Small and medium fabrication shops weld brackets, frames and furniture in batches, and can't find enough welders. They need a six-axis arc welding robot arm that an integrator can bolt down beside a jig table and hand over within days. We sell it through integrators, who add the welding set, torch and cell.

The arm works two shifts a day among spatter, grinding dust and fumes. It must carry the torch into corners without its cable catching on the work. The wire feeder rides on the arm, near the elbow. The control cabinet stands apart and isn't part of this job.

This is a middle-priced product: buyers compare prices closely, but a stopped cell costs them more than a cheap arm saves. We have a general machine, sheet-metal and assembly shop with a paint line and printers. Outside firms supply castings, forgings, mouldings, pressings, extrusions, gears, heat treatment, electronics and drives.

| Need | Target or limit |
|---|---|
| Payload | 6 kg, centred up to 70 mm past the tool face; or a 3.5 kg torch, up to 220 mm past it |
| Reach from the base axis | 1600 mm |
| Wire feeder on the arm | up to 5 kg |
| Base swing | at least ±145° |
| Wrist bend | at least ±90° |
| Speed | first three axes at least 130°/s, last three 150°/s |
| Repeatability at the torch tip | ±0.1 mm |
| Torch cable | up to 40 mm thick |
| Tool face (torch's collision sensor) | 45 H7 bore, six M4 on a 58 mm circle, one 6 H7 dowel |
| Mass | at most 190 kg |
| Floor contact | within 430 × 430 mm, M16 anchors |
| Protection | IP54 |
| Supply to the cabinet | 220 V, single phase |
| Volume | 400 a year |

The designer's answer:

**1. Divide the reach so that the wrist axes meet**

I number the axes J1 to J6 from the floor up. J2 stands 170 mm ahead of J1 and 488 mm up. The upper arm is 650 mm long. The forearm's axis lies 200 mm above J3, J5 is 625.5 mm along it, and the flange is 132 mm further. Stretched, that gives 170 + 650 + √(200² + 625.5²) + 132 = 1609 mm.

J4, J5 and J6 meet in one point, so the controller can solve the torch's angle apart from its position. An offset wrist would be simpler to gear, but it loses that.

**2. Lead the torch cable through the forearm and wrist**

A cable outside the wrist is cheap, but it loops round the torch whenever J6 turns, and catches on jigs. I keep the centre free instead: a 50 mm bore through J4, an open channel under the forearm, a 50 mm gap through the wrist's yoke, and 45 mm through the flange. This choice shapes everything ahead of the elbow.

**3. Size each drive for the worst pose**

At full stretch the payload's centre is 1.51 m from J2 and takes 6 × 9.81 × 1.51 = 89 N m. The feeder adds about 42 N m. With the arm's own weight I estimate 490 N m, to be confirmed on weighed castings.

| Axis | Motor | Ratio | Holds all day | Needs |
|---|---|---|---|---|
| J1 | 1.8 kW | 109 | 490 N m, the reducer's limit | acceleration only |
| J2 | 1.8 kW | 129 | 5.7 × 129 × 0.8 = 588 N m | about 490 N m |
| J3 | 750 W | 81 | 2.4 × 81 × 0.8 = 156 N m | 61 N m for payload and feeder, plus its own links |
| J4 | 400 W | 106 | 43 N m, the reducer's limit | about 15 N m |
| J5 | 100 W | 80 | 0.32 × 80 × 0.7 = 17.9 N m | 12.1 N m for the 3.5 kg torch, about 3 for the wrist |
| J6 | 100 W | 43.2 | 7 N m, the gears' limit | 3.5 kg, up to 200 mm off its axis |

A balancing spring would allow a smaller J2 motor. It would also add mass and another wearing joint, and the motor holds the arm without it.

J1 to J3 have cycloidal reducers, whose own bearings carry the links. J4 and J5 have strain wave units, which are short and have little backlash.

**4. Hang the upper arm on one side**

A fork round the shoulder would need a second bearing and a wider turret. One arm bolted to the J2 reducer's face needs neither, and leaves the other side open for the motor.

Six M14 screws carry J2's peak of 1765 N m by friction. Their distances from the axis add up to 0.273 m, so each must clamp 1765 / (0.15 × 0.273) = 43 kN. Under a 21 mm washer that presses the aluminium with about 270 MPa, more than its yield of about 165 MPa. A 5 mm steel plate under each row of three brings it down to 71 MPa. J3 repeats the layout with M10.

**5. Keep the base's centre open for cables**

A motor on the J1 axis would push the harness outside, where a swinging base wears it. I set the motor 100 mm behind the axis. A 23-tooth pinion drives a 77-tooth wheel round a steel cable tube, and the wheel drives a hollow reducer.

The bundle hangs free for about 850 mm between two clamps, so 165° of swing twists it by 165 / 0.85 = 194° per metre, which its leads must be rated for.

**6. Put the wrist motors in the forearm**

Motors behind the elbow would lighten the forearm, but they need nested tubes round the torch bore. Two small motors lying crosswise above the channel drive the wrist through belts, one on each side.

- J5's belt turns a strain wave unit in the right prong. A ball bearing supports the left.
- J6's belt turns a bevel pair on the J5 axis, then an offset shaft and a spur pair round the hollow flange: 3.6 × 2 × 6 = 43.2.
- The belt passes J5, so bending J5 also turns the flange by a twelfth of the angle. The controller corrects this.

The wrist motors' leads must now cross J4. Four 5 mm leads form a flat band, wound like a clock spring in a closed cassette, with room for J4's ±150°. J2 and J3 have solid reducers, so two trunk cables loop outside them.

**7. Iron below the shoulder, aluminium beyond it**

The pedestal is cast iron and the turret ductile iron: their mass loads no joint but J1. Upper arm, elbow, forearm and wrist body are A356 aluminium, aged to T6. In iron they would weigh about 2.7 times as much, and J2 has only about 98 N m to spare.

Welded links would need jigs, stress relief and just as much machining. Sand casting gives hollow links, bosses and cable ways at once, and 400 a year doesn't repay steel dies of this size.

**8. Stops just past the working range**

J1 to J3 end on rubber pads, 2° to 3° past their ranges. At J1, at J2 and with the forearm raised at J3, one side of the stop is a bolted steel piece, which can be changed after a crash. With the forearm lowered, J3 meets a lug cast on the upper arm, which can't. A dropping wrist meets a steel strip at 123°.

**Making**

- *Six sand castings:* 1° draft and 3 mm of stock on the main machined faces. Bores that must agree are cut in one clamping where possible.
- *Seven covers:* injection-moulded PC-ABS V0, which goes out by itself if spatter lights it, with 3 mm walls. Steel sleeves under the screws set the gaskets' squeeze from 2 to 1.3 mm.
- *Plates, clamps and the strip:* laser-cut, from steel except for the aluminium floor and rating plates. The J2 and J3 stop blocks are sawn from flat bar.
- *Spur gears:* hobbed. The J1 pair and J6's pinion are case-hardened. J6's wheel is cut from quenched and tempered bar and nitrided, so no quench warps it.
- *Shafts, rings, pulleys and flange:* turned, then drilled or milled.
- *Bought:* motors with brakes and absolute encoders, reducers, the bevel pair, bearings, seals, belts and connectors.

**Assembly and service**

1. Fit the J1 reducer, gears and cable tube to the turret; bolt the turret to the pedestal from below; drop in the motor.
2. Fit the J2 drive, then the upper arm on its centring spigot and diamond pin.
3. Fit the J3 drive to the elbow on the bench and bolt the elbow to the arm; then put in the coiled band and the J4 drive.
4. Screw on the forearm, slide in the wrist, and fit J5's reducer, motor and belt.
5. Put in J6's two shafts as cartridges, shim the bevel pair, and close the wrist with the end plate.
6. Fit J6's motor and belt. Both wrist motors sit on slotted plates, which are moved to tension the belts and then locked.
7. Draw in the harness, grease with the outlets open, close the covers and set each joint's zero at its marks.

Belts and motor plugs are reached by taking off covers. Grease plugs are reached from outside or under those covers.

**Check against the brief**

| Target | Verdict |
|---|---|
| 6 kg at 70 mm, 3.5 kg at 220 mm | Both loads are to be tested. The long torch asks about 15.1 N m of J5. A 24-tooth pulley on its motor would give only 14.9 all day, so it has 20 teeth, like J6's: the ratio is 50 × 32 / 20 = 80, which gives 17.9 N m and still 225°/s |
| Reach 1600 mm | Met, 1609 mm |
| 5 kg feeder | To be tested. J3 has 156 − 61 = 95 N m left for its own links, which may need all of it at full stretch. Their moment must be worked out from weighed castings: above 95 N m J3 needs a larger motor, above 167 − 61 = 106 a larger reducer too |
| Base swing ±145° | Met, ±165° |
| Wrist bend ±90° | Met, ±110° |
| 130 and 150°/s | Met. J2, the slowest of the first three, does 149°/s at 3200 motor rpm; J4, the slowest of the last three, 169°/s at 2990 |
| ±0.1 mm | Open until J6's backlash, below, is cut; then to be tested |
| 40 mm torch cable | To be tested. The straight way is 45 mm at the narrowest, but a 40 mm cable must also follow J5's bend, and last. Its radius at 110° must be drawn and held against its maker's limit |
| Tool face | Met, 45 H7 bore, six M4 on 58 mm, one 6 H7 dowel hole |
| Mass 190 kg | Met, 166 kg |
| Floor contact 430 mm | Met, 388 mm square, with eight 18 mm holes for M16 anchors; the connector box overhangs behind |
| IP54 | To be tested |
| 220 V | Met, all motors are wound for it and their drives take single phase |
| Middle price | Not costed; parts and hours must be priced before release |
| 400 a year | Not shown; our shop's hours must be added up |
| Two shifts a day | Not shown; the lives of reducers, belts and flexing leads must be worked out |

Weak spots that stay open:

- J6 has about 5.3 arc minutes of backlash. A torch tip 100 mm off its axis can shift 0.15 mm when J6 reverses. The spur pair needs a split, sprung wheel, which would leave the bevel pair's 1.5 arc minutes, or 0.04 mm.
- A full-speed J1 crash, estimated at 70 kN, bends the stop horn at its root: 70 000 × 15 / (19 × 20² / 6) = 830 MPa, more than the steel's yield of about 750 MPa. The horn may have to be replaced. It must be tempered to a yield well above 830 MPa.
- J4 has no hard stop, so only the controller's limits keep its leads from being overwound. It needs a stop that acts before 170°, where the band packs tight.

One more: the trunk loops at shoulder and elbow are exposed to spatter, which can burn through to cores at 220 V. Both loops need spatter-proof sleeves, which will stiffen them and must be tried over the full swing of J2 and J3.

The model that follows still has all four weak spots. They must be put right before it is released.

design.py (build123d, millimetres) builds the pieces and their assembly, and ends with product, the parts list, where each made piece names the folder of its shop programs. Its other words: bodies: what moves as one, the first standing still; joins: how the copies of a body hold; joints: a tree, each at 0 in the pose drawn; couples: gears, screws, belts and cables; cables: drawn only; order: each copy with the way it comes from, and how far; show: about six seconds of the product at work; stands: false if it is held, hung or bolted down; mounted: what a wall, door or bench holds; yearly: how many are made in a year; spec: the ratings, loads, sizes and flows of such a product; drives: what moves each axis; tools: tool points with their payload. Part 1 of 5:

FILE: design.py
"""Six-axis hollow-wrist arc welding robot: 6 kg payload, 1600 mm reach, 166 kg.

Each link is drawn in its own frame: x forward, y to the robot's left, z up, all axes at zero.
"""
import math
from collections import defaultdict, namedtuple
from functools import cache

from build123d import *


# ---------------------------------------------------------------- axes
J2_HEIGHT, J2_AHEAD, ARM_LENGTH, ELBOW_RISE, FOREARM_LENGTH, WRIST_LENGTH = 488, 170, 650, 200, 625.5, 132

# ---------------------------------------------------------------- shop sizes
DRAFT = 1  # degrees, on all that is drawn from sand or a mould
STOCK = 3  # on cast faces that are machined
LEAD_IN = 0.5  # chamfer of seats and spigots
SLIP = 0.03  # a spigot is this much under its bore
WIDE_SLIP = 0.08  # and this much, from 80 across
BOND = 0.04  # room for retaining compound round a tube; half of it round a small shaft
DRIVE_FIT, WIDE_DRIVE_FIT = 0.02, 0.04  # a land that centres a gear is this much over its bore; the second from 50 across
O_RING, O_RING_GROOVE, GREASE_WAY = 2, (2.8, 1.6), 6  # cord; width and depth of its groove; a drilled way
SEAT_GRIP, SMALL_SEAT_GRIP = 0.02, 0.01  # a seat is this much under its bearing
SHAFT_GRIP, SMALL_SHAFT_GRIP = 0.01, 0.005  # a shaft is this much over its bearing's bore
NIP = 0.1  # a bearing stands this much proud of its seat, so that its clamp ring squeezes it
KEY_PLAY = 0.05  # on each side of a stop that is let into its casting
COVER_WALL, COVER_THREAD, GASKET, GASKET_FITTED, GASKET_WIDTH = 3, 9, 2, 1.3, 10  # closed-cell foam, squeezed 35%
SLEEVE, SLEEVE_HOLE = (4.3, 5.6), 5.7  # cover screws clamp on steel sleeves, which set that squeeze
PITCH = {3: 0.5, 4: 0.7, 5: 0.8, 6: 1, 8: 1.25, 10: 1.5, 12: 1.75, 14: 2}
CLEAR = {3: 3.4, 4: 4.5, 5: 5.5, 6: 6.6, 8: 9, 10: 11, 12: 13.5, 14: 15.5}
DRILL_POINT, JIG_DRILL_POINT = 140, 118

FORE, AFT, LEFT, RIGHT, UP, DOWN = (Vector(v) for v in ((1, 0, 0), (-1, 0, 0), (0, 1, 0), (0, -1, 0), (0, 0, 1), (0, 0, -1)))
SIDE = Plane.XZ  # sketches in x and z; its normal points to the robot's right
FRONT = Plane.YZ  # sketches in y and z; its normal points forward
BOTTOM = (Align.CENTER, Align.CENTER, Align.MIN)


# ---------------------------------------------------------------- outlines
# An outline is a list of circles (u, v, r), anticlockwise, joined by tangents. A negative r is a hollow corner.
def polar(r, degrees, centre=(0, 0)):
    return centre[0] + r * math.cos(math.radians(degrees)), centre[1] + r * math.sin(math.radians(degrees))


def rounded(*corners):
    """The outline of a polygon whose corners (u, v, r) are rounded."""
    circles = []
    for before, (u, v, r), after in zip(corners[-1:] + corners[:-1], corners, corners[1:] + corners[:1]):
        come, go = math.atan2(v - before[1], u - before[0]), math.atan2(after[1] - v, after[0] - u)
        turn = (go - come + math.pi) % math.tau - math.pi
        r = math.copysign(r, turn)
        circles.append((*polar(r / math.cos(turn / 2), math.degrees(come + turn / 2) + 90, (u, v)), r))
    return circles


def oblong(u0, u1, v0, v1, r):
    return [(u0 + r, v0 + r, r), (u1 - r, v0 + r, r), (u1 - r, v1 - r, r), (u0 + r, v1 - r, r)]


def fourfold(*corners):
    """A quarter's corners, repeated round the origin."""
    return [(*polar(math.hypot(u, v), math.degrees(math.atan2(v, u)) + 90 * k), r) for k in range(4) for u, v, r in corners]


def arcs(outline, inset=0.0):
    """Each corner as (centre, radius, angle of the normal at its start, angle turned), with the outline moved in by inset."""
    if len(outline) == 1:
        return [(outline[0][:2], outline[0][2] - inset, 0, 360)]
    normals = [math.degrees(math.atan2(b[1] - a[1], b[0] - a[0]) - math.acos((a[2] - b[2]) / math.dist(a[:2], b[:2])))
               for a, b in zip(outline, outline[1:] + outline[:1])]
    found = []
    for (u, v, r), start, end in zip(outline, normals[-1:] + normals[:-1], normals):
        turn = (end - start) % 360 if r > 0 else -((start - end) % 360)
        kept = max(r - inset, 1) if r > 0 else min(r - inset, -1)
        centre = polar((r - inset - kept) / math.cos(math.radians(turn / 2)), start + turn / 2, (u, v))
        found.append((centre, kept, start, turn))
    return found


def inside(outline, inset):
    return [(*centre, r) for centre, r, _, _ in arcs(outline, inset)]


def section(outline, inset=0.0, plane=Plane.XY):
    """The outline as a face on a plane."""
    corners = arcs(outline, inset)
    if len(corners) == 1:
        return Face(Wire.make_circle(corners[0][1], Plane(plane.from_local_coords(corners[0][0]), plane.x_dir, plane.z_dir)))
    points = [[plane.from_local_coords(polar(r, start + turn * k / 2, centre)) for k in range(3)] for centre, r, start, turn in corners]
    edges = []
    for this, following in zip(points, points[1:] + points[:1]):
        edges += [Edge.make_three_point_arc(*this), Edge.make_line(this[2], following[0])]
    return Face(Wire(edges))


def prism(outline, plane, start, end, inset=0.0):
    return Solid.extrude(section(outline, inset, plane.offset(start)), plane.z_dir * (end - start))


def drafted(outline, plane, start, end, parting=0.0, true_at=None, inset=0.0, draft=DRAFT):
    """A prism from start to end along the plane's normal that narrows away from the parting. The outline holds at true_at."""
    slope = math.tan(math.radians(draft))
    inset -= 0 if true_at is None else slope * abs(true_at - parting)
    levels = [start, parting, end] if min(start, end) < parting < max(start, end) else [start, end]
    return Solid.make_loft([section(outline, inset + slope * abs(h - parting), plane.offset(h)).outer_wire() for h in levels], ruled=True)


def spun(profile, origin=(0, 0, 0), along=UP):
    """A body of revolution from its half section: points (radius, distance along the axis)."""
    plane = Plane(origin, z_dir=along)
    half = Face(Wire.make_polygon([plane.from_local_coords((r, 0, h)) for r, h in profile]))
    return Solid.revolve(half, 360, Axis(origin, along))


def rod(d, start, end, origin=(0, 0, 0), along=UP, bore=0):
    return spun([(bore / 2, start), (d / 2, start), (d / 2, end), (bore / 2, end)], origin, along)


def block(x0, x1, y0, y1, z0, z1):
    return Solid.make_box(x1 - x0, y1 - y0, z1 - z0, Plane((x0, y0, z0)))


def chamfered(profile, size=LEAD_IN):
    """A half section with each corner marked by a third value cut off at 45 degrees."""
    points = []
    for before, corner, after in zip(profile[-1:] + profile[:-1], profile, profile[1:] + profile[:1]):
        if len(corner) == 2:
            points.append(corner)
            continue
        for other in (before, after):
            share = size * corner[2] / math.dist(corner[:2], other[:2])
            points.append(tuple(c + (o - c) * share for c, o in zip(corner[:2], other[:2])))
    return points


def blend(builder, solid, radius):
    """Inside BuildPart: adds the solid, and rounds the seam that it makes."""
    add(solid)
    fillet(builder.edges(Select.NEW), radius)


def rim_edges(part, plane, height):
    """The edges that lie at this height above a plane."""
    return [e for e in part.edges() if all(abs(plane.to_local_coords(e @ t).Z - height) < 1e-3 for t in (0, 0.5, 1))]


# ---------------------------------------------------------------- machined features
# spots lie on the face that a hole starts from; out points away from the metal.
Holes = namedtuple("Holes", "kind spots out d depth cored point", defaults=[0, DRILL_POINT])
Milled = namedtuple("Milled", "kind outline plane level out height")


def tapped(spots, out, size, depth, through=False):
    return Holes("tap through" if through else "tap", [Vector(p) for p in spots], out, size, depth)


def drilled(spots, out, d, depth, point=DRILL_POINT):
    return Holes("drill", [Vector(p) for p in spots], out, d, depth, point=point)


def reamed(spots, out, d, depth, jig=False):
    """In a jig the reamer goes as deep as the drill."""
    return Holes("jig ream" if jig else "ream", [Vector(p) for p in spots], out, d, depth)


def sunk(spots, out, d, depth, cored=0):
    """Counterbores, spot faces and plain round pockets."""
    return Holes("sink", [Vector(p) for p in spots], out, d, depth, cored)


def seat(spot, out, d, depth, cored=0):
    """An H7 bore with a lead-in."""
    return Holes("seat", [Vector(spot)], out, d, depth, cored)


def faced(outline, plane, level, out, height=STOCK + 4):
    """An open face at this level above the plane."""
    return Milled("face", outline, plane, level, out, height)


def pocket(outline, plane, level, out, height):
    """A pocket whose floor lies at this level above the plane."""
    return Milled("pocket", outline, plane, level, out, height)


def bolt_circle(centre, plane, d, count, start=0.0):
    return [Vector(centre) + plane.x_dir * u + plane.y_dir * v for u, v in (polar(d / 2, start + 360 * k / count) for k in range(count))]


def on(plane, level, points):
    return [plane.from_local_coords((u, v, level)) for u, v in points]


def drill_depth(holes):
    """How deep the drill's full diameter goes."""
    return holes.depth + {"tap": 2 * PITCH.get(holes.d, 0) + 0.5, "ream": 1.5}.get(holes.kind, 0)


def cutters(feature):
    """The solids that a machined feature takes away."""
    if isinstance(feature, Milled):
        way = feature.out.dot(feature.plane.z_dir)
        return [prism(feature.outline, feature.plane, feature.level, feature.level + way * feature.height)]
    kind, r, depth, over = feature.kind, feature.d / 2, feature.depth, STOCK + 1
    if kind in ("sink", "tap through"):
        profile = [(0, over), (r, over), (r, -depth), (0, -depth)]
    elif kind == "seat":
        profile = [(0, LEAD_IN), (r + 2 * LEAD_IN, LEAD_IN), (r, -LEAD_IN), (r, -depth), (0, -depth)]
    else:
        core = r - {"tap": PITCH.get(feature.d, 0) / 2, "ream": 0.1}.get(kind, 0)
        end = [(core, -depth), (core, -drill_depth(feature))] if core < r else []
        profile = [(0, 1), (r, 1), (r, -depth), *end, (0, -drill_depth(feature) - core / math.tan(math.radians(feature.point / 2)))]
    return [spun(profile, spot, feature.out) for spot in feature.spots]


def machine(*setups):
    """Inside BuildPart: cuts the features, set-up by set-up."""
    for setup in setups:
        add([cutter for feature in setup.values() for cutter in cutters(feature)], mode=Mode.SUBTRACT)


def zero_slot(a, b, plane, level, out, height=8):
    """The 4 mm slot of a zero mark, from a to b."""
    return pocket([(*a, 2), (*b, 2)], plane, level, out, height)


def zero_notch(centre, r, angle, level, out):
    """A zero mark in the rim of a face. At zero a 4 mm key drops into it and into its mate across the joint."""
    return zero_slot(polar(r, angle, centre), polar(r + 5, angle, centre), SIDE, level - 6 * out.dot(SIDE.z_dir), out, 7)


# ---------------------------------------------------------------- lugs of the J2 and J3 hard stops
# A lug's face stands off a line through the joint, at angle, by offset and the thickness of its rubber pad. side: 1 if the lug lies anticlockwise of that line.
Lug = namedtuple("Lug", "angle side offset along y")  # along, y: the middle of the pad
PAD_LENGTH, PAD_HEIGHT, PAD_THICK, OVERRUN = 20, 12, 5, 3  # a pad meets its stop this many degrees past the range
J1_RANGE, J2_RANGE, J3_RANGE = (-165, 165), (-70, 100), (-80, 80)


def lug_outline(lug, root):
    face = lug.offset + PAD_THICK
    tip = math.hypot(lug.along + PAD_HEIGHT / 2 + 2, face)
    corners = [(*polar(r, lug.angle + lug.side * math.degrees(math.asin((face + back) / r))), 2) for r, back in ((root, 0), (tip, 0), (tip, 16), (root, 26))]
    return rounded(*corners[::lug.side])


def pad_plane(lug):
    across = SIDE.from_local_coords(polar(lug.side, lug.angle + 90))
    return Plane(SIDE.from_local_coords(polar(lug.along, lug.angle)) + across * lug.offset + LEFT * lug.y, LEFT, across)


# ---------------------------------------------------------------- bought drives
# Each is named by its class. J4 takes a flat unit of the large-bore series, whose size 32 passes the torch cable's tube.
Servo = namedtuple("Servo", "name frame pilot pilot_h pcd screw flange shaft shaft_l key stator brake encoder plug grams")
SERVO_110 = Servo("AC servo motor 110 frame 220 V 1.8 kW 5.7 Nm 3000 rpm (4500 at most), shaft seal, 24 V brake, 17-bit absolute encoder", 110, 95, 5, 130, 8, 12, 19, 55, 6, 142, 45, 30, 17, 7400)
SERVO_80 = Servo("AC servo motor 80 frame 220 V 750 W 2.4 Nm 3000 rpm, 24 V brake, 17-bit absolute encoder", 80, 70, 3, 90, 6, 8, 19, 35, 6, 82, 35, 23, 12, 3100)
SERVO_60 = Servo("AC servo motor 60 frame 220 V 400 W 1.27 Nm 3000 rpm, 24 V brake, 17-bit absolute encoder", 60, 50, 3, 70, 5, 7, 14, 30, 5, 64, 30, 20, 12, 1500)
SERVO_40 = Servo("AC servo motor 40 frame 220 V 100 W 0.32 Nm 3000 rpm, 24 V brake, 17-bit absolute encoder", 40, 30, 2.5, 46, 4, 5, 8, 25, 3, 54, 28, 18, 12, 620)
ENCODER_PLUG = 8  # smaller than any power plug, so that the two can't be swapped
PLUGS = {17: "angle power plug M17, 5 poles and leading earth, 630 V 20 A", 12: "angle power plug M12, M-coded, 5 poles and leading earth, 630 V 8 A",
         ENCODER_PLUG: "screened angle plug M8, 6 poles, 30 V"}

Cycloid = namedtuple("Cycloid", "name d flange pilot pilot_h pcd bolts screw output height back crank sun bore grams")
J1_REDUCER = Cycloid("hollow cycloidal reducer 50C, 32.54:1, 490 Nm", 222, 24, 182, 12, 208, 8, 8, 156, 46, 9, 53, 70, 52, 14600)
J2_REDUCER = Cycloid("compact cycloidal reducer 80N, 129:1, 784 Nm", 189, 24, 160, 15, 175, 16, 8, 128, 55, 15, 38, 18, 26, 9300)
J3_REDUCER = Cycloid("cycloidal reducer 20E, 81:1, 167 Nm", 145, 20, 122, 12, 133, 16, 6, 96, 52, 0, 29, 16, 22, 4700)

StrainWave = namedtuple("StrainWave", "name d flange pilot pilot_h pcd bolts screw output height output_pcd output_bolts flex shaft shaft_l bore grams")
J4_REDUCER = StrainWave("large-bore strain wave reducer unit 32, 50:1, 43 Nm", 132, 12, 112, 28, 122, 12, 4, 106, 38, 99, 12, 90, 70, 24, 56, 2300)
J5_REDUCER = StrainWave("strain wave reducer unit 17 with input shaft, 50:1, 21 Nm", 80, 8, 62, 17, 71, 6, 4, 40, 24, 24, 6, 43, 10, 26, 0, 680)

Ring = namedtuple("Ring", "name bore d width")
CENTRE_GEAR_BEARING = Ring("ball bearing 6812 60x78x10", 60, 78, 10)
J4_BEARING = Ring("ball bearing 6818-2RS 90x115x13", 90, 115, 13)
J5_BEARING = Ring("ball bearing 6811-2RS 55x72x9", 55, 72, 9)
J6_BEARING = Ring("crossed roller bearing RB7013 70x100x13", 70, 100, 13)
INPUT_BEARING = Ring("ball bearing 608-2RS 8x22x7", 8, 22, 7)
OFFSET_BEARING = Ring("BEARING 6900", 10, 22, 6)
J1_SEAL = Ring("radial lip seal NBR 52x68x8", 52, 68, 8)
INPUT_SEAL = Ring("radial lip seal FKM 32x45x7", 32, 45, 7)
J4_SEAL = Ring("radial lip seal NBR 100x115x7", 100, 115, 7)
J6_SEAL = Ring("radial lip seal NBR 70x85x7", 70, 85, 7)
TRUNNION_SEAL = Ring("radial lip seal FKM 8x18x5", 8, 18, 5)

Gear = namedtuple("Gear", "module teeth shift width backlash")  # backlash: modules, on each gear
J1_PINION, J1_WHEEL = Gear(2, 23, 0, 18, 0.05), Gear(2, 77, 0, 14, 0.05)
# J6's spur pair runs on fixed centres, bored in one clamping, and everything that carries it sits tight. Its 0.04 of backlash leaves 0.055 of radial room, of which
# bores and run-outs use 0.04 at worst. Two shims set the lapped bevel pair. At the flange that makes 3.8 and 1.5 arc minutes.
# The thin wheel is never quenched; the small pinion is, and its journals are then ground true to its teeth. At 7 N m the flanks bear 600 MPa.
J6_PINION, J6_WHEEL = Gear(0.8, 15, 0.3, 14, 0.025), Gear(0.8, 90, -0.3, 14, 0.025)
BEVEL_PINION, BEVEL_WHEEL = Gear(0.8, 15, 0, 4, 0.02), Gear(0.8, 30, 0, 4, 0.02)
# J1 to J3 are centred by the carrier's spigot and clocked by a diamond pin. Its shank is bonded into the casting; its head slips into the carrier and bears
# on two lands, across the radius only, so that its distance from the spigot may be 0.09 out either way.
DIAMOND_PIN, PIN_LAND, PIN_FLANK = (10, 20), 1.5, 30  # the width of a land, and half the angle between its flanks
RING_DOWEL = (5, 12)  # one clocks the J4 ring on its shaft, and one the forearm on the ring
J1_CENTRES = J1_PINION.module * (J1_PINION.teeth + J1_WHEEL.teeth) / 2
J6_CENTRES = J6_PINION.module * (J6_PINION.teeth + J6_WHEEL.teeth) / 2

Belt = namedtuple("Belt", "pitch small large width face back groove groove_depth pitch_line")
J4_BELT = Belt(5, 24, 51, 12, 14, 1.7, 3, 2.1, 0.57)
J5_BELT = Belt(3, 20, 32, 9, 9.6, 1.2, 2, 1.2, 0.38)
J6_BELT = Belt(3, 20, 72, 9, 9.6, 1.2, 2, 1.2, 0.38)


def pulley_radius(belt, teeth):
    return belt.pitch * teeth / math.tau - belt.pitch_line


def tip_radius(gear):
    return gear.module * (gear.teeth / 2 + 1 + gear.shift)


# ================================================================ pedestal: origin on the floor, on J1
FOOT_TOP, FOOT_RELIEF, FOOT_HALF, FOOT_CORNER, FOOT_TOE, FOOT_WAIST = 23, 4, 194, (184, 132), 102, 138
ANCHOR, ANCHOR_HOLE, FOOT_DOWEL = (168, 124), 18, 143  # two M16 anchors and a dowel at each corner
CONE_R, NECK_R, NECK_Z, PEDESTAL_TOP = 160, 138, 151, 204
PEDESTAL_WALL, DECK = 10, 20
BOX_BACK, BOX_HALF, BOX_TOP, BOX_WALL = -287, 104, 187, 8
BOX_MOUTH = oblong(-84, 84, 42, 168, 12)
J1_FACE = 200  # the reducer's carrier stands here
TUBE_COLLAR, BUSH_COLLAR = (66, 3), (54, 5)
DECK_HOLE, BUSH_END_PLAY = 50, 0.5  # the cored way for the harness; its rim lies under the lower bush and keeps it in the tube
J1_STOP_FOOT, J1_STOP_FLOOR, J1_STOP_SEAT, J1_STOP_SCREWS = oblong(-132, -98, -30, 30, 8), 192, 164, [(-114, -20), (-114, 20)]
HORN_X, HORN_HALF, HORN_TOP, J1_PAD, J1_OVERRUN = (-132, -113), 10, 231, (18, 22, 8), 2
RATING_PLATE_AT, RATING_PLATE_SIZE, RATING_PLATE_SCREWS = (-213, 106), (96, 72), (84, 60)
RATING_PLATE_Y = -101.5
FLOOR_SEAT, FLOOR_SEAT_R, EARTH_BOSS_AT = 10, 159, Vector(-86, 0, 181)
FLOOR_SCREWS = [polar(FLOOR_SEAT_R - 6.5, 22.5 + 45 * k) for k in range(8)]

FOOT = rounded(*fourfold((FOOT_WAIST, 0, 196), (FOOT_HALF, FOOT_TOE, 6), (*FOOT_CORNER, 3), (*FOOT_CORNER[::-1], 3), (FOOT_TOE, FOOT_HALF, 6)))
CONNECTOR_PLATE = oblong(-99, 99, 27, 183, 6)
CONNECTOR_PLATE_SCREWS = [(y, z) for y in (-91, 0, 91) for z in (35, 175)]
J1_CARRIER_BOLTS = bolt_circle((0, 0, J1_FACE), Plane.XY, 126, 9)
J1_DOWEL_AT = Vector(*polar(63, 20), J1_FACE)
# Old grease leaves J1 under the discs: down through the carrier, past an O-ring, and out through the deck to a plug on the left
J1_DRAIN_AT, J1_DRAIN_PLUG_AT, DRAIN_O_RING = Vector(0, 69, J1_FACE), Vector(0, NECK_R - 1.5, 193), 8

PEDESTAL_UNDER = {
    "feet": faced(oblong(-FOOT_HALF - 2, FOOT_HALF + 2, -FOOT_HALF - 2, FOOT_HALF + 2, 20), Plane.XY, 0, DOWN),
    "dowel holes": reamed([(u, v, 0) for u, v, _ in fourfold((FOOT_DOWEL, FOOT_DOWEL, 0))], DOWN, 8, FOOT_TOP + 1),
    "floor plate seat": sunk([(0, 0, FOOT_RELIEF)], DOWN, 2 * FLOOR_SEAT_R, FLOOR_SEAT - FOOT_RELIEF, 2 * CONE_R - 32),
    "floor plate threads": tapped(on(Plane.XY, FLOOR_SEAT, FLOOR_SCREWS), DOWN, 4, COVER_THREAD),
    "bolt seats": sunk([p + DOWN * (DECK - 6) for p in J1_CARRIER_BOLTS], DOWN, 18, 0),
    "stop screw seats": sunk(on(Plane.XY, J1_STOP_SEAT, J1_STOP_SCREWS), DOWN, 18, 0),
    "earth face": sunk([EARTH_BOSS_AT], DOWN, 22, 0),
    "earth thread": tapped([EARTH_BOSS_AT], DOWN, 6, 11),
}
PEDESTAL_OVER = {
    "deck": faced([(0, 0, NECK_R + 7)], Plane.XY, PEDESTAL_TOP, UP),
    "carrier seat": seat((0, 0, PEDESTAL_TOP), UP, J1_REDUCER.output, PEDESTAL_TOP - J1_FACE, DECK_HOLE),
    "collar recess": sunk([(0, 0, J1_FACE)], UP, TUBE_COLLAR[0] + 1, TUBE_COLLAR[1] + 0.1, DECK_HOLE),
    "bush recess": sunk([(0, 0, J1_FACE - TUBE_COLLAR[1])], UP, BUSH_COLLAR[0] + 4, BUSH_COLLAR[1] + BUSH_END_PLAY, DECK_HOLE),
    "carrier bolt holes": drilled(J1_CARRIER_BOLTS, UP, CLEAR[10], DECK),
    "diamond pin hole": reamed([J1_DOWEL_AT], UP, DIAMOND_PIN[0], DIAMOND_PIN[1] / 2),
    "drain's O-ring seat": sunk([J1_DRAIN_AT], UP, DRAIN_O_RING + 2 * O_RING + 1, O_RING_GROOVE[1]),
    "drain": drilled([J1_DRAIN_AT], UP, GREASE_WAY, J1_FACE - J1_DRAIN_PLUG_AT.Z),
    "stop pocket": pocket(inside(J1_STOP_FOOT, -KEY_PLAY), Plane.XY, J1_STOP_FLOOR, UP, PEDESTAL_TOP - J1_STOP_FLOOR + 1),
    "stop screw holes": drilled(on(Plane.XY, J1_STOP_FLOOR, J1_STOP_SCREWS), UP, CLEAR[10], J1_STOP_FLOOR - J1_STOP_SEAT + 1),
    "anchor seats": sunk([(u, v, FOOT_TOP) for u, v, _ in fourfold((*ANCHOR, 0), (*ANCHOR[::-1], 0))], UP, ANCHOR_HOLE, FOOT_TOP + 1),
    "zero mark": zero_slot((NECK_R + 3, 0), (NECK_R + 8, 0), Plane.XY, PEDESTAL_TOP - 17, UP, 18),
}
PEDESTAL_BACK = {
    "plate face": faced(oblong(-BOX_HALF - 3, BOX_HALF + 3, FOOT_TOP - 3, BOX_TOP + 3, 5), FRONT, BOX_BACK, AFT),
    "plate threads": tapped(on(FRONT, BOX_BACK, CONNECTOR_PLATE_SCREWS), AFT, 4, COVER_THREAD),
}
PEDESTAL_RIGHT = {
    "rating plate seat": pocket(oblong(*(c + s * (w / 2 + 2) for c, w in zip(RATING_PLATE_AT, RATING_PLATE_SIZE) for s in (-1, 1)), 6), SIDE, -RATING_PLATE_Y, RIGHT, 4),
    "rating plate threads": tapped([(RATING_PLATE_AT[0] + i * RATING_PLATE_SCREWS[0] / 2, RATING_PLATE_Y, RATING_PLATE_AT[1] + k * RATING_PLATE_SCREWS[1] / 2)
                                    for i in (-1, 1) for k in (-1, 1)], RIGHT, 3, 10, True),
}
PEDESTAL_LEFT = {
    "grease plug face": sunk([J1_DRAIN_PLUG_AT], LEFT, 15, 0),
    "grease plug thread": tapped([J1_DRAIN_PLUG_AT], LEFT, 8, 10),
    "grease way": drilled([J1_DRAIN_PLUG_AT], LEFT, GREASE_WAY, J1_DRAIN_PLUG_AT.Y - J1_DRAIN_AT.Y + 1),
}


@cache
def pedestal_outside():
    """As the pattern forms it; the flask parts at the top of the foot plate."""
    top = PEDESTAL_TOP + STOCK
    with BuildPart() as box:
        add(drafted(oblong(BOX_BACK - STOCK - 2.5, -60, -BOX_HALF - 1, BOX_HALF + 1, 5), Plane.XY, FOOT_TOP, BOX_TOP, FOOT_TOP))
        fillet(rim_edges(box.part, Plane.XY, BOX_TOP), 1.9)
    with BuildPart() as outside:
        with BuildSketch(SIDE):
            with BuildLine():
                Polyline((0, FOOT_TOP), (0, top), (NECK_R - 0.5, top), (NECK_R + 0.5, NECK_Z), (CONE_R - 1, FOOT_TOP + 5))
                RadiusArc((CONE_R - 1, FOOT_TOP + 5), (CONE_R + 4, FOOT_TOP), -6)
                Line((CONE_R + 4, FOOT_TOP), (0, FOOT_TOP))
            make_face()
        revolve(axis=Axis.Z)
        add(box.part)
        add(drafted(FOOT, Plane.XY, FOOT_RELIEF, FOOT_TOP, FOOT_TOP))
        toe = rounded((FOOT_TOE + 3, FOOT_TOE + 36, 3), (FOOT_TOE + 36, FOOT_TOE + 3, 3), (FOOT_HALF - 1, FOOT_TOE + 3, 3), (*FOOT_CORNER, 3),
                      (*FOOT_CORNER[::-1], 3), (FOOT_TOE + 3, FOOT_HALF - 1, 3))
        with PolarLocations(0, 4):
            add(drafted(toe, Plane.XY, -STOCK, FOOT_RELIEF + 1, FOOT_TOP, inset=0.5))
        add(drafted(oblong(NECK_R - 8, NECK_R + 4, -8, 8, 2), Plane.XY, NECK_Z - 26, top, top - 30, true_at=top - 30) & block(0, 200, -20, 20, top - 19, top))  # zero pad
    return outside.part


@cache
def pedestal_room():
    """The core: the inside of the cone and of the box, open below and behind."""
    ceiling, hole_r, flare = PEDESTAL_TOP - DECK, DECK_HOLE / 2, 5
    with BuildPart() as room:
        add(spun([(0, -35), (CONE_R - 15, -35), (CONE_R - 13, FOOT_TOP), (CONE_R - 13, FOOT_TOP + 14), (NECK_R - PEDESTAL_WALL, NECK_Z), (NECK_R - PEDESTAL_WALL, ceiling - 22),
                  (NECK_R - PEDESTAL_WALL - 22, ceiling), (hole_r + flare, ceiling), (hole_r, ceiling + flare), (hole_r, PEDESTAL_TOP + STOCK),
                  (hole_r - 1, PEDESTAL_TOP + 35), (0, PEDESTAL_TOP + 35)]))
        with BuildPart(mode=Mode.PRIVATE) as box:
            add(prism(oblong(-BOX_HALF, BOX_HALF, FOOT_TOP, BOX_TOP, 16), FRONT, BOX_BACK + 16, -80, BOX_WALL + 1))
            add(spun([(0, 0), (CONE_R + 4, 0), (NECK_R, NECK_Z), (NECK_R, PEDESTAL_TOP), (0, PEDESTAL_TOP)]), mode=Mode.SUBTRACT)
        add(box.part)
        add(prism(oblong(-54, 54, 48, 145, 18), FRONT, -190, -90))  # cable window
        add(prism(BOX_MOUTH, FRONT, BOX_BACK - 20, BOX_BACK + 20))
        add(rod(18, -2, 8, EARTH_BOSS_AT), mode=Mode.SUBTRACT)
        add(prism(oblong(-NECK_R, -101, -34, 34, 8), Plane.XY, J1_STOP_SEAT - 2, ceiling + 1), mode=Mode.SUBTRACT)  # metal under the stop
    return room.part


def make_pedestal():
    with BuildPart() as pedestal:
        add(pedestal_outside())
        add(pedestal_room(), mode=Mode.SUBTRACT)
        machine(PEDESTAL_UNDER, PEDESTAL_OVER, PEDESTAL_BACK, PEDESTAL_RIGHT, PEDESTAL_LEFT)
    return pedestal.part


HORN = oblong(*HORN_X, -HORN_HALF, HORN_HALF, 1)
J1_STOP_THREADS = tapped(on(Plane.XY, PEDESTAL_TOP, J1_STOP_SCREWS), UP, 10, PEDESTAL_TOP - J1_STOP_FLOOR + 1, True)


def make_j1_stop():
    """In the pedestal's frame."""
    with BuildPart() as stop:
        add(prism(J1_STOP_FOOT, Plane.XY, J1_STOP_FLOOR, PEDESTAL_TOP))
        machine({"threads": J1_STOP_THREADS})
        add(prism(HORN, Plane.XY, PEDESTAL_TOP, HORN_TOP))
    return stop.part


# ================================================================ turret: origin as the pedestal's
SKIRT_Z, SKIRT_R, BEAD_Z, BEAD_TOP, BEAD_R = 206, 145, 254, 270, 159
TURRET_HALF, TURRET_BACK, TURRET_WALL = 96, -186, 8
TURRET_FRONT = [(262, 153, 116), (285, 153, 117), (310, 156, 121), (335, 163, 130), (360, 177, 146), (385, 200, 172), (410, 222, 205)]  # z, x on the centre, x at the corners
BARREL_R, BARREL_RIGHT, BARREL_LEFT, BARREL_BORE = 102, -98, 106, 90
SLOPE_FOOT, SLOPE_ANGLE = 334, 39
GLAND_AT, GLAND_BOSS_R = (0, -130, 333), 47
GLAND_BOSS_WALL = 14
LOBE_ANGLE, LOBE_LENGTH, LOBE_HALF = 240, 158, 55
J1_CASE_FACE = J1_FACE + J1_REDUCER.height
GEAR_ROOM_TOP, J1_SEAL_Z, J1_MOTOR_Z = 293, 304, 322
J1_END_PLAY = 0.5  # over the centre gear's upper bearing, whose outer ring finds its own height in the turret
J2_MOTOR_Y = -12
J1_LUG_R, PINION_ROOM_D, PINION_RIB = 116, 56, 38
CLAMP_Z, CLAMP_SCREWS = 360, [(-22, -48), (-22, 48)]  # the harness clamp, over the J1 tube
J2_STOP_ANGLE, J2_STOP_R, J2_STOP_OVERHANG, J2_STOP_LEDGE, J2_ZERO_ANGLE = -33, 106, 16, 5, 108
Block = namedtuple("Block", "length width height holes screw")
J2_BLOCK, J3_BLOCK = Block(60, 25, 15, (29, 48), 30), Block(48, 22, 12, (18, 37), 25)  # of bright flat bar

J2 = Vector(J2_AHEAD, 0, J2_HEIGHT)
J2_CIRCLE = (J2_AHEAD, J2_HEIGHT)
SLOPE = Plane((TURRET_BACK, 0, SLOPE_FOOT), (polar(1, SLOPE_ANGLE)[0], 0, polar(1, SLOPE_ANGLE)[1]), (polar(1, SLOPE_ANGLE + 90)[0], 0, polar(1, SLOPE_ANGLE + 90)[1]))
J2_STOP_OUT = SIDE.from_local_coords(polar(1, J2_STOP_ANGLE))
J2_STOP = Plane(J2 + J2_STOP_OUT * J2_STOP_R + LEFT * (BARREL_RIGHT - J2_STOP_OVERHANG), LEFT, J2_STOP_OUT)


def lobe(along, across):
    """A point of the lobe that leads the J2 motor's leads down into the turret."""
    return polar(across, LOBE_ANGLE + 90, polar(along, LOBE_ANGLE, J2_CIRCLE))


def turret_plan(front, corner, back=TURRET_BACK, half=TURRET_HALF, nose=120):
    return rounded((back - 1.5, 0, 500), (back, -60, 26), (-118, -half, 60), (corner, -half, 26), (front + (front - corner) * 0.2, 0, nose),
                   (corner, half, 26), (-118, half, 60), (back, 60, 26))


J2_CAP = [(*J2_CIRCLE, BARREL_R - 1), (*lobe(98, -LOBE_HALF - 22), -22), (*lobe(LOBE_LENGTH - 22, 22 - LOBE_HALF), 22),
          (*lobe(LOBE_LENGTH - 22, LOBE_HALF - 22), 22), (*lobe(98, LOBE_HALF + 22), -22)]
J2_CAP_SCREWS = [(polar(BARREL_R - 6.5, a, J2_CIRCLE), a) for a in (0, 90, 170)] + [(lobe(112, s * (LOBE_HALF - 5.5)), LOBE_ANGLE + s * 90) for s in (-1, 1)]
HOOD = rounded((TURRET_BACK, -58, 26), (-118, -TURRET_HALF, 60), (52, -TURRET_HALF, 36), (52, TURRET_HALF, 36), (-118, TURRET_HALF, 60), (TURRET_BACK, 58, 26))
HOOD_TOP = 572
HOOD_SCREWS = [(7.5, -36), (7.5, 36), (125, -88.5), (125, 88.5), (240, -87), (240, 87)]  # along the slope, across it
GLAND_SCREWS = bolt_circle(GLAND_AT, SIDE, 76, 4, 45)
J1_MOTOR_AT = Vector(-J1_CENTRES, 0, J1_MOTOR_Z)
J2_MOTOR_AT = J2 + LEFT * J2_MOTOR_Y
J2_FACE = J2 + LEFT * BARREL_RIGHT

TURRET_UNDER = {
    "skirt": faced([(0, 0, SKIRT_R + 12)], Plane.XY, SKIRT_Z, DOWN),
    "case face": sunk([(0, 0, J1_CASE_FACE)], DOWN, 2 * J1_LUG_R - 3, 0, J1_REDUCER.pilot - 10),
    "case seat": seat((0, 0, J1_CASE_FACE), DOWN, J1_REDUCER.pilot, J1_REDUCER.pilot_h + 1, J1_REDUCER.pilot - 10),
    "bearing face": sunk([(0, 0, GEAR_ROOM_TOP)], DOWN, 104, 0, 56),
    "bearing seat": seat((0, 0, GEAR_ROOM_TOP), DOWN, CENTRE_GEAR_BEARING.d + BOND, CENTRE_GEAR_BEARING.width + J1_END_PLAY, 56),
    "seal seat": seat((0, 0, J1_SEAL_Z - 1 + J1_END_PLAY), DOWN, J1_SEAL.d, J1_SEAL.width + 1 - J1_END_PLAY, 56),
    "case threads": tapped(bolt_circle((0, 0, J1_CASE_FACE), Plane.XY, J1_REDUCER.pcd, J1_REDUCER.bolts, 22.5), DOWN, J1_REDUCER.screw, 14),
}
TURRET_OVER = {
    "motor pad": pocket(oblong(-J1_CENTRES - 60, -J1_CENTRES + 60, -60, 60, 16), Plane.XY, J1_MOTOR_Z, UP, STOCK + 1),
    "motor seat": seat(J1_MOTOR_AT, UP, SERVO_110.pilot, SERVO_110.pilot_h + 1),
    "pinion room": sunk([J1_MOTOR_AT + DOWN * 6], UP, PINION_ROOM_D, 62),
    "motor threads": tapped(bolt_circle(J1_MOTOR_AT, Plane.XY, SERVO_110.pcd, 4, 45), UP, SERVO_110.screw, 15),
    "grease plug face": sunk([(0, 62, GEAR_ROOM_TOP + 9)], UP, 15, 0),
    "grease plug thread": tapped([(0, 62, GEAR_ROOM_TOP + 9)], UP, 8, 10, True),
    "clamp faces": sunk(on(Plane.XY, CLAMP_Z, CLAMP_SCREWS), UP, 20, 0),
    "clamp threads": tapped(on(Plane.XY, CLAMP_Z, CLAMP_SCREWS), UP, 6, 11),
}
TURRET_RIGHT = {
    "J2 face": faced([(*J2_CIRCLE, BARREL_R + 2)], SIDE, -BARREL_RIGHT, RIGHT),
    "J2 seat": seat(J2_FACE, RIGHT, J2_REDUCER.pilot, J2_REDUCER.pilot_h + 1, J2_REDUCER.pilot - 12),
    "J2 threads": tapped(bolt_circle(J2_FACE, SIDE, J2_REDUCER.pcd, J2_REDUCER.bolts), RIGHT, J2_REDUCER.screw, 14),
    "zero mark": zero_notch(J2_CIRCLE, BARREL_R - 1, J2_ZERO_ANGLE, -BARREL_RIGHT, RIGHT),
    "gland face": faced([(*GLAND_AT[::2], GLAND_BOSS_R + 2)], SIDE, -GLAND_AT[1], RIGHT),
    "gland threads": tapped(GLAND_SCREWS, RIGHT, 4, COVER_THREAD),
}
TURRET_LEFT = {
    "cap face": faced(inside(J2_CAP, -3), SIDE, -BARREL_LEFT, LEFT),
    "motor pad": sunk([J2_MOTOR_AT], LEFT, 160, 0, 36),
    "motor seat": seat(J2_MOTOR_AT, LEFT, SERVO_110.pilot, SERVO_110.pilot_h + 1, 36),
    "seal seat": seat(J2_MOTOR_AT + RIGHT * (SERVO_110.pilot_h + 1), LEFT, INPUT_SEAL.d, INPUT_SEAL.width + 1, 36),
    "motor threads": tapped(bolt_circle(J2_MOTOR_AT, SIDE, SERVO_110.pcd, 4, LOBE_ANGLE + 45), LEFT, SERVO_110.screw, 15),
    "grease plug thread": tapped([J2_MOTOR_AT + SIDE.from_local_coords(polar(62.5, LOBE_ANGLE + 180))], LEFT, 8, 22, True),
    "cap threads": tapped(on(SIDE, -BARREL_LEFT, [p for p, _ in J2_CAP_SCREWS]), LEFT, 4, COVER_THREAD),
}
TURRET_SLOPE = {
    "hood face": faced(oblong(-10, 335, -TURRET_HALF - 1, TURRET_HALF + 1, 5), SLOPE, 0, SLOPE.z_dir),
    "hood threads": tapped(on(SLOPE, 0, HOOD_SCREWS), SLOPE.z_dir, 4, COVER_THREAD),
}
TURRET_STOP = {
    "stop slot": pocket(oblong(0, J2_BLOCK.length + 10, -J2_BLOCK.width / 2 - KEY_PLAY, J2_BLOCK.width / 2 + KEY_PLAY, 7), J2_STOP, 0, J2_STOP_OUT, J2_STOP_LEDGE + 2),
    "stop threads": tapped(on(J2_STOP, 0, [(u, 0) for u in J2_BLOCK.holes]), J2_STOP_OUT, 8, 16),
}
TURRET_NOSE = {
    "zero mark": zero_slot((0, SKIRT_Z - 4), (0, SKIRT_Z + 9), FRONT, SKIRT_R + 2, FORE),
    "grease plug face": sunk([(BEAD_R - 1, 0, BEAD_Z + 7)], FORE, 15, 0),
    "grease plug thread": tapped([(BEAD_R - 1, 0, BEAD_Z + 7)], FORE, 8, 10),
    "grease way": drilled([(BEAD_R - 1, 0, BEAD_Z + 7)], FORE, GREASE_WAY, 76),
}


def turret_body(inset):
    """The wedge between the bead and the barrel: a loft of level sections, trimmed by the side view."""
    top = polar(385, SLOPE_ANGLE, (TURRET_BACK, SLOPE_FOOT + 5.5))
    side = rounded((-146, 255, 3), (260, 255, 3), (260, J2_HEIGHT - 40, 3), (J2_AHEAD, J2_HEIGHT + 40, 3), (*top, 3), (TURRET_BACK - 6, SLOPE_FOOT + 0.6, 3), (TURRET_BACK - 6, 308, 12))
    with BuildPart() as body:
        loft([section(turret_plan(front, corner), inset, Plane.XY.offset(z)) for z, front, corner in TURRET_FRONT])
        extrude(section(turret_plan(*TURRET_FRONT[-1][1:]), inset, Plane.XY.offset(TURRET_FRONT[-1][0])), 200, dir=UP)
        add(drafted(side, SIDE, -110, 110, inset=inset * 1.7), mode=Mode.INTERSECT)
    return body.part


@cache
def turret_outside():
    """As the pattern forms it; the flask parts on the centre plane."""
    stop = [(*polar(r, J2_STOP_ANGLE + a, J2_CIRCLE), 3) for r, a in ((92, -13), (J2_STOP_R + J2_STOP_LEDGE - 1.5, -9.5), (J2_STOP_R + J2_STOP_LEDGE - 1.5, 9.5), (92, 13))]
    with BuildPart() as skirt:
        add(spun([(0, SKIRT_Z - 9), (SKIRT_R, SKIRT_Z - 9), (SKIRT_R, BEAD_Z - 2), (BEAD_R - 2, BEAD_Z + 1), (BEAD_R, BEAD_Z + 3), (BEAD_R, BEAD_TOP - 4),
                  (BEAD_R - 3, BEAD_TOP - 1), (100, BEAD_TOP + 13), (0, BEAD_TOP + 13)]))
        add(drafted(oblong(SKIRT_R - 12, SKIRT_R + 7, SKIRT_Z - 9, BEAD_Z + 4, 3), SIDE, -15, 15))  # zero pad
        add(drafted(oblong(-200, 200, SKIRT_Z - STOCK - 2, 400, 3), SIDE, -170, 170), mode=Mode.INTERSECT)
    with BuildPart() as outside:
        add(turret_body(0))
        blend(outside, drafted([(*J2_CIRCLE, BARREL_R + 1.2)], SIDE, -BARREL_LEFT - STOCK, -BARREL_RIGHT + STOCK), 4)
        gx, gy, gz = GLAND_AT
        blend(outside, drafted([(gx, gz, GLAND_BOSS_R), (gx - GLAND_BOSS_R + 4, BEAD_TOP + 2, 4), (gx + GLAND_BOSS_R - 4, BEAD_TOP + 2, 4)], SIDE, 60, STOCK - gy, true_at=-gy), 4)
        add(skirt.part)
        add(drafted(J2_CAP, SIDE, -BARREL_LEFT - STOCK, -1, true_at=-BARREL_LEFT, inset=0.4))
        add(drafted(oblong(GLAND_BOSS_R - 8, GLAND_BOSS_R + 25, BEAD_Z + 14, 292, 3), SIDE, 60, 116, true_at=116))  # the step beside the gland
        add(drafted(stop, SIDE, 56, -BARREL_RIGHT - 2, true_at=-BARREL_RIGHT))  # the ledges that key the stop block
    return outside.part


def j1_lug():
    """It hangs inside the skirt, in front; its flanks meet the horn's pads square on."""
    slant = math.radians(180 - J1_RANGE[1] - J1_OVERRUN)
    inner, outer = ((r, (r * math.sin(slant) - HORN_HALF - J1_PAD[2]) / math.cos(slant)) for r in (J1_LUG_R, SKIRT_R - 4))
    return prism(rounded((inner[0], -inner[1], 2), (outer[0], -outer[1], 2), (*outer, 2), (*inner, 2)), Plane.XY, SKIRT_Z - STOCK, J1_CASE_FACE)


def gland_boss_room():
    """The gland's boss is cored out behind its face, so that it freezes with the walls that feed it."""
    (x, y, z), r = GLAND_AT, GLAND_BOSS_R - GLAND_BOSS_WALL
    with BuildPart() as room:
        add(prism([(x, z, r), *((x + s * (r - 8), GEAR_ROOM_TOP, 8) for s in (-1, 1))], SIDE, TURRET_HALF + 2, -y - GLAND_BOSS_WALL + STOCK))
        fillet(room.edges().filter_by(SIDE), 4)
        add([rod(14, -COVER_THREAD - 8, 0, spot, RIGHT) for spot in GLAND_SCREWS if spot.Z < z], mode=Mode.SUBTRACT)  # bosses keep the lower threads blind
    return room.part


@cache
def turret_room():
    """The cores: the inside of wedge and barrel, the J1 gear room and the J2 gear room."""
    face, motor, pinion = J1_CASE_FACE - STOCK + 0.5, J2_MOTOR_Y + STOCK - 0.5, TURRET_OVER["pinion room"]
    with BuildPart() as inside:
        add(turret_body(TURRET_WALL))
        add(prism(HOOD, Plane.XY, SLOPE_FOOT + 6, 600, 17) & prism(oblong(-100, 400, -120, 120, 5), SLOPE, -30, 30))  # window under the hood
        add(spun([(0, 200), (170, 200), (170, BEAD_TOP + 4), (108, BEAD_TOP + 4), (96, GEAR_ROOM_TOP + 8), (50, GEAR_ROOM_TOP + 10), (40, J1_SEAL_Z + J1_SEAL.width + 5),
                  (0, J1_SEAL_Z + J1_SEAL.width + 5)]), mode=Mode.SUBTRACT)
        add(prism(oblong(-J1_CENTRES - 56, -J1_CENTRES + 56, -56, 56, 14), Plane.XY, J1_MOTOR_Z - 14, J1_MOTOR_Z + STOCK - 0.5), mode=Mode.SUBTRACT)  # the J1 motor's pad
        add(prism([(-J1_CENTRES, 0, 37), (-54, -46, 11), (-54, 46, 11)], Plane.XY, 250, J1_MOTOR_Z - 10), mode=Mode.SUBTRACT)  # the wall round the pinion
        add(rod(pinion.d - 2 * STOCK, STOCK - pinion.depth, 10, pinion.spots[0]))  # its room is cored, so that the ring freezes sound at the reducer's threads
        add([rod(19, -24, -10, spot) for spot in TURRET_OVER["motor threads"].spots], mode=Mode.SUBTRACT)
        add([rod(18, GEAR_ROOM_TOP, CLAMP_Z + 2, spot) for spot in CLAMP_SCREWS], mode=Mode.SUBTRACT)  # the harness clamp's posts
        add(prism([(*J2_CIRCLE, BARREL_R - 4)], SIDE, 74, 120), mode=Mode.SUBTRACT)  # the barrel's wall, thicker at the reducer's threads
        add(prism([(J2_AHEAD + 5, J2_HEIGHT, BARREL_R - 10)], SIDE, -motor + 4, 80), mode=Mode.SUBTRACT)
        add(prism([(*J2_CIRCLE, BARREL_BORE)], SIDE, -BARREL_LEFT - STOCK - 1, -motor + 4))
        add(prism(J2_CAP, SIDE, -BARREL_LEFT - STOCK - 1, -20, 11.5))
        add(prism([(*J2_CIRCLE, 76)], SIDE, -motor, 30), mode=Mode.SUBTRACT)
        add(rod(50, 60, STOCK + 1 - GLAND_AT[1], (GLAND_AT[0], 0, GLAND_AT[2]), RIGHT))
        add(gland_boss_room())
        add(spun([(0, SKIRT_Z - 12), (SKIRT_R - 8, SKIRT_Z - 12), (SKIRT_R - 9, face), (J1_REDUCER.pilot / 2 - 3, face), (J1_REDUCER.pilot / 2 - 4, GEAR_ROOM_TOP - 3),
                  (J1_REDUCER.pilot / 2 - 8, GEAR_ROOM_TOP + 0.5), (53, GEAR_ROOM_TOP + 0.5), (50, GEAR_ROOM_TOP - 2), (30, GEAR_ROOM_TOP - 2), (30, J1_MOTOR_Z), (0, J1_MOTOR_Z)]))
        relief = spun([(114, face - 1), (SKIRT_R - 9.5, face - 1), (SKIRT_R - 11, BEAD_Z + 4), (SKIRT_R - 15, BEAD_Z + 8), (119, BEAD_Z + 8), (115, BEAD_Z + 4)])
        add(relief - block(0, 200, -14, 14, 200, 300) - block(-200, 0, -PINION_RIB, PINION_RIB, 200, 300))  # one rib holds the grease way, the other shuts the pinion's room in
        add(j1_lug(), mode=Mode.SUBTRACT)
        add(spun([(0, BARREL_RIGHT - STOCK - 1), (J2_REDUCER.pilot / 2 - 3, BARREL_RIGHT - STOCK - 1), (J2_REDUCER.pilot / 2 - 4, J2_MOTOR_Y - 29), (J2_REDUCER.pilot / 2 - 12, J2_MOTOR_Y - 21),
                  (19, J2_MOTOR_Y - 21), (19, 0), (0, 0)], J2, LEFT))
    return inside.part


def make_turret():
    with BuildPart() as turret:
        add(turret_outside())
        add(turret_room(), mode=Mode.SUBTRACT)
        machine(TURRET_UNDER, TURRET_OVER, TURRET_RIGHT, TURRET_LEFT, TURRET_SLOPE, TURRET_STOP, TURRET_NOSE)
    return turret.part


# ================================================================ upper arm: origin on J2
LOWER_HUB_R, UPPER_HUB_R, ARM_WALL, ARM_PARTING = 104, 81, 10, 171
CROWN_Y, CROWN_Z, CROWN_R = 248, 282, 1470  # the outer face is an arc
LOWER_RING_Y, UPPER_RING_Y = 99.5, 84.5
LOWER_FLOOR_Y, UPPER_FLOOR_Y = 171, 162
ARM_OUTLINE = [(0, 0, LOWER_HUB_R), (1306, 368, -1250), (0, ARM_LENGTH, UPPER_HUB_R), (-2580, 440, -2500)]
LOWER_POCKET = [(0, 0, 87), (-17, 72, 43)]
UPPER_POCKET = [(0, ARM_LENGTH, 65), (-12, 572, 38)]
J2_BOLT_PITCH, J3_BOLT_PITCH = 28, 20
J2_BOLTS = [(i * 39.5, k * J2_BOLT_PITCH) for i in (-1, 1) for k in (-1, 0, 1)]
J3_BOLTS = [(i * 29, ARM_LENGTH + k * J3_BOLT_PITCH) for i in (-1, 1) for k in (-1, 0, 1)]
ARM_PLUGS = [(0, -42), (0, ARM_LENGTH - 33)]
ARM_PADS, ARM_PAD_Y, ARM_PAD_D = [[(-48, 159), (8, 159)], [(-54, 491), (2, 491)]], (250, 240), 30
GROOVE_X, GROOVE_Z, GROOVE_R = -21, (176, 488), 15

# The trunks enter the shank at each pocket's end, through a flanged grommet that is larger than its cored way. Behind the crown, the two small screws
# draw a steel saddle onto it, until it grips the cables
Way = namedtuple("Way", "at out floor reach screw_seat")  # at: between the screws; out: toward the pocket; reach: the length of the saddle's slot
HARNESS_WAYS = [Way(Vector(-18, -203, 124), DOWN, LOWER_FLOOR_Y, 54, 238), Way(Vector(-23, -194, 524), UP, UPPER_FLOOR_Y, 66, 226)]
HARNESS_WAY_D, WAY_MOUTH_D, WAY_STEP, WAY_WALL = 40, 50, 7, 7
SADDLE_SCREWS_APART, SADDLE_HALF, SADDLE_FACE, SADDLE_BACK, SADDLE_THICK = 60, 36, 8, 28, 10  # face and back: from the middle of its notch
SADDLE_DRAW, SADDLE_ROOM = 1.5, 4  # how far it is drawn past the way's wall, and where its slot ends
SADDLE_SEATS = [Vector(way.at.X + s * SADDLE_SCREWS_APART / 2, -way.screw_seat, way.at.Z) for way in HARNESS_WAYS for s in (-1, 1)]
J3_STOP_X, J3_STOP_DROP, J3_STOP_LEDGE, TOP_LUG_HALF, TOP_LUG_END, J3_ZERO_ANGLE = 84, 19, 5, 12, 128, 135
J3_STOP = Plane((J3_STOP_X, -UPPER_RING_Y, ARM_LENGTH - J3_STOP_DROP), RIGHT, FORE)
J2_LUGS = [Lug(J2_STOP_ANGLE + end + side * OVERRUN, side, J2_BLOCK.width / 2, J2_STOP_R + 8, -LOWER_RING_Y - 1 - PAD_LENGTH / 2) for end, side in zip(J2_RANGE, (-1, 1))]
J2_LUG_END, BOLT_PLATE, J2_PLATE_R, J3_PLATE_R = 146, 5, 15, 12  # steel plates spread the output screws' load over the aluminium
J2_LUG_HOLE, POCKET_RIM, CORE_MATCH = polar(115, 241), 3, 0.3  # the rims stand a little wider than the core that meets them
J2_DOWEL_AT, J3_DOWEL_AT = (20, -48), (16, -33)  # each from its axis
ARM_EARTH_AT, ARM_EARTH_ANGLE = (22, 62), 125
J2_OUTPUT_Y = J2_REDUCER.height - BARREL_RIGHT
J3_FACE_Y = 83
J3_OUTPUT_Y = J3_REDUCER.height + J3_FACE_Y


def crown(z):
    return CROWN_Y - CROWN_R + math.sqrt(CROWN_R ** 2 - (z - CROWN_Z) ** 2)


ARM_INSIDE = {
    "lower ring": faced([(0, 0, LOWER_HUB_R + 22)], SIDE, LOWER_RING_Y, LEFT),
    "upper ring": faced([(0, ARM_LENGTH, UPPER_HUB_R + 23)], SIDE, UPPER_RING_Y, LEFT),
    "J2 case room": sunk([(0, -LOWER_RING_Y, 0)], LEFT, J2_REDUCER.d + 4, 34, J2_REDUCER.d - 4),
    "J3 case room": sunk([(0, -UPPER_RING_Y, ARM_LENGTH)], LEFT, J3_REDUCER.d + 3, 28, J3_REDUCER.d - 5),
    "J2 seat": seat((0, 4 - J2_OUTPUT_Y, 0), LEFT, J2_REDUCER.output, 4),
    "J3 seat": seat((0, 4 - J3_OUTPUT_Y, ARM_LENGTH), LEFT, J3_REDUCER.output, 4),
    "J2 bolt holes": drilled(on(SIDE, J2_OUTPUT_Y, J2_BOLTS), LEFT, CLEAR[14], 22),
    "J2 zero mark": zero_notch((0, 0), BARREL_R - 1, J2_ZERO_ANGLE, LOWER_RING_Y, LEFT),
    "J3 zero mark": zero_notch((0, ARM_LENGTH), UPPER_HUB_R - 2.5, J3_ZERO_ANGLE, UPPER_RING_Y, LEFT),
    "diamond pin holes": reamed(on(SIDE, J2_OUTPUT_Y, [J2_DOWEL_AT]) + [p + UP * ARM_LENGTH for p in on(SIDE, J3_OUTPUT_Y, [J3_DOWEL_AT])], LEFT, DIAMOND_PIN[0], DIAMOND_PIN[1] / 2, jig=True),
    "lifting eye": drilled([(0, -UPPER_RING_Y, ARM_LENGTH + UPPER_HUB_R + 11)], LEFT, 9, 45),
    "hole in the lug": drilled(on(SIDE, LOWER_RING_Y, [J2_LUG_HOLE]), LEFT, 6, J2_LUG_END - LOWER_RING_Y + 1),
    "J3 bolt holes": drilled(on(SIDE, J3_OUTPUT_Y, J3_BOLTS), LEFT, CLEAR[10], 31),
}
ARM_OUTSIDE = {
    **{f"J2 bolt seat {k + 1}": pocket([(*J2_BOLTS[3 * k], J2_PLATE_R + 1), (*J2_BOLTS[3 * k + 2], J2_PLATE_R + 1)], SIDE, LOWER_FLOOR_Y, RIGHT, 4) for k in range(2)},
    **{f"J3 bolt seat {k + 1}": pocket([(*J3_BOLTS[3 * k], J3_PLATE_R + 1), (*J3_BOLTS[3 * k + 2], J3_PLATE_R + 1)], SIDE, UPPER_FLOOR_Y, RIGHT, 4) for k in range(2)},
    "plug seats": sunk(on(SIDE, LOWER_FLOOR_Y, ARM_PLUGS[:1]) + on(SIDE, UPPER_FLOOR_Y, ARM_PLUGS[1:]), RIGHT, 15, 0),
    "earth seat": pocket([(*ARM_EARTH_AT, 8), (*polar(32, ARM_EARTH_ANGLE, ARM_EARTH_AT), 8)], SIDE, LOWER_FLOOR_Y, RIGHT, 4),
    "earth thread": tapped(on(SIDE, LOWER_FLOOR_Y, [ARM_EARTH_AT]), RIGHT, 6, 11),
    "J2 plug thread": tapped(on(SIDE, LOWER_FLOOR_Y, ARM_PLUGS[:1]), RIGHT, 8, 19, True),
    "J3 plug thread": tapped(on(SIDE, UPPER_FLOOR_Y, ARM_PLUGS[1:]), RIGHT, 8, 28, True),
    "pad faces": sunk([p for y, pads in zip(ARM_PAD_Y, ARM_PADS) for p in on(SIDE, y, pads)], RIGHT, ARM_PAD_D + 4, 0),
    "pad threads": tapped([p for y, pads in zip(ARM_PAD_Y, ARM_PADS) for p in on(SIDE, y, pads)], RIGHT, 6, 8),
    "saddle screw seats": sunk(SADDLE_SEATS, RIGHT, 11, 0),
    "saddle screw holes": drilled(SADDLE_SEATS, RIGHT, CLEAR[5], 41),
}
ARM_FRONT = {
    "stop pad": pocket(oblong(-10, J3_BLOCK.length + 14, -J3_BLOCK.width / 2 - KEY_PLAY, 20, 6), J3_STOP, 0, FORE, J3_STOP_LEDGE + 1),
    "stop threads": tapped(on(J3_STOP, 0, [(J3_BLOCK.holes[1], 0)]), FORE, 8, 14),
    "stop thread in the ring": tapped(on(J3_STOP, 0, [(J3_BLOCK.holes[0], 0)]), FORE, 8, 15, True),
    "hole beside the stop": drilled([(UPPER_HUB_R - 0.7, -151, ARM_LENGTH - 8)], FORE, 4, 5),
}
ARM_BACK = {"gate": pocket(oblong(-ARM_PARTING - 22, -ARM_PARTING + 22, -18, 18, 7), FRONT, -LOWER_HUB_R - 1, AFT, 10)}  # a land where the runner was


def arm_slab(inset):
    """The arm as seen from in front: crowned outside, hollow on the side that faces the robot."""
    with BuildPart() as slab:
        with BuildSketch(FRONT):
            with BuildLine():
                ThreePointArc((inset - crown(-130), -130), (inset - CROWN_Y, CROWN_Z), (inset - crown(760), 760))
                Polyline((inset - crown(760), 760), (-105 - inset, 760), (-105 - inset, 625))
                Spline((-105 - inset, 625), (-115 - inset, 578), (-141 - inset, 505), (-161 - inset, 340), (-139 - inset, 135), (-123 - inset, 78), (-117 - inset, 30),
                       tangents=((0, -1), (0, -1)))
                Polyline((-117 - inset, 30), (-117 - inset, -130), (inset - crown(-130), -130))
            make_face()
        extrude(amount=150, both=True)
    return slab.part


def arm_lugs():
    """The top lug, which is J3's other stop; the pad and ledge of the J3 stop block; and the two lugs that meet the J2 stop block."""
    top, middle = ARM_LENGTH + UPPER_HUB_R, J3_STOP.origin.Z
    with BuildPart() as lugs:
        add(prism(oblong(-TOP_LUG_HALF, TOP_LUG_HALF, top - 6, top + 21, 7), SIDE, UPPER_RING_Y - 2, TOP_LUG_END))
        fillet(rim_edges(lugs.part, SIDE, TOP_LUG_END), 4)
        add(prism(oblong(70, J3_STOP_X + J3_STOP_LEDGE, middle - J3_BLOCK.width / 2, middle + J3_BLOCK.width / 2 + 9, 2), SIDE, UPPER_RING_Y - 2, UPPER_RING_Y + J3_BLOCK.length + 2))
        add([prism(lug_outline(lug, LOWER_HUB_R - 4), SIDE, LOWER_RING_Y - 2, J2_LUG_END) for lug in J2_LUGS])
    return lugs.part
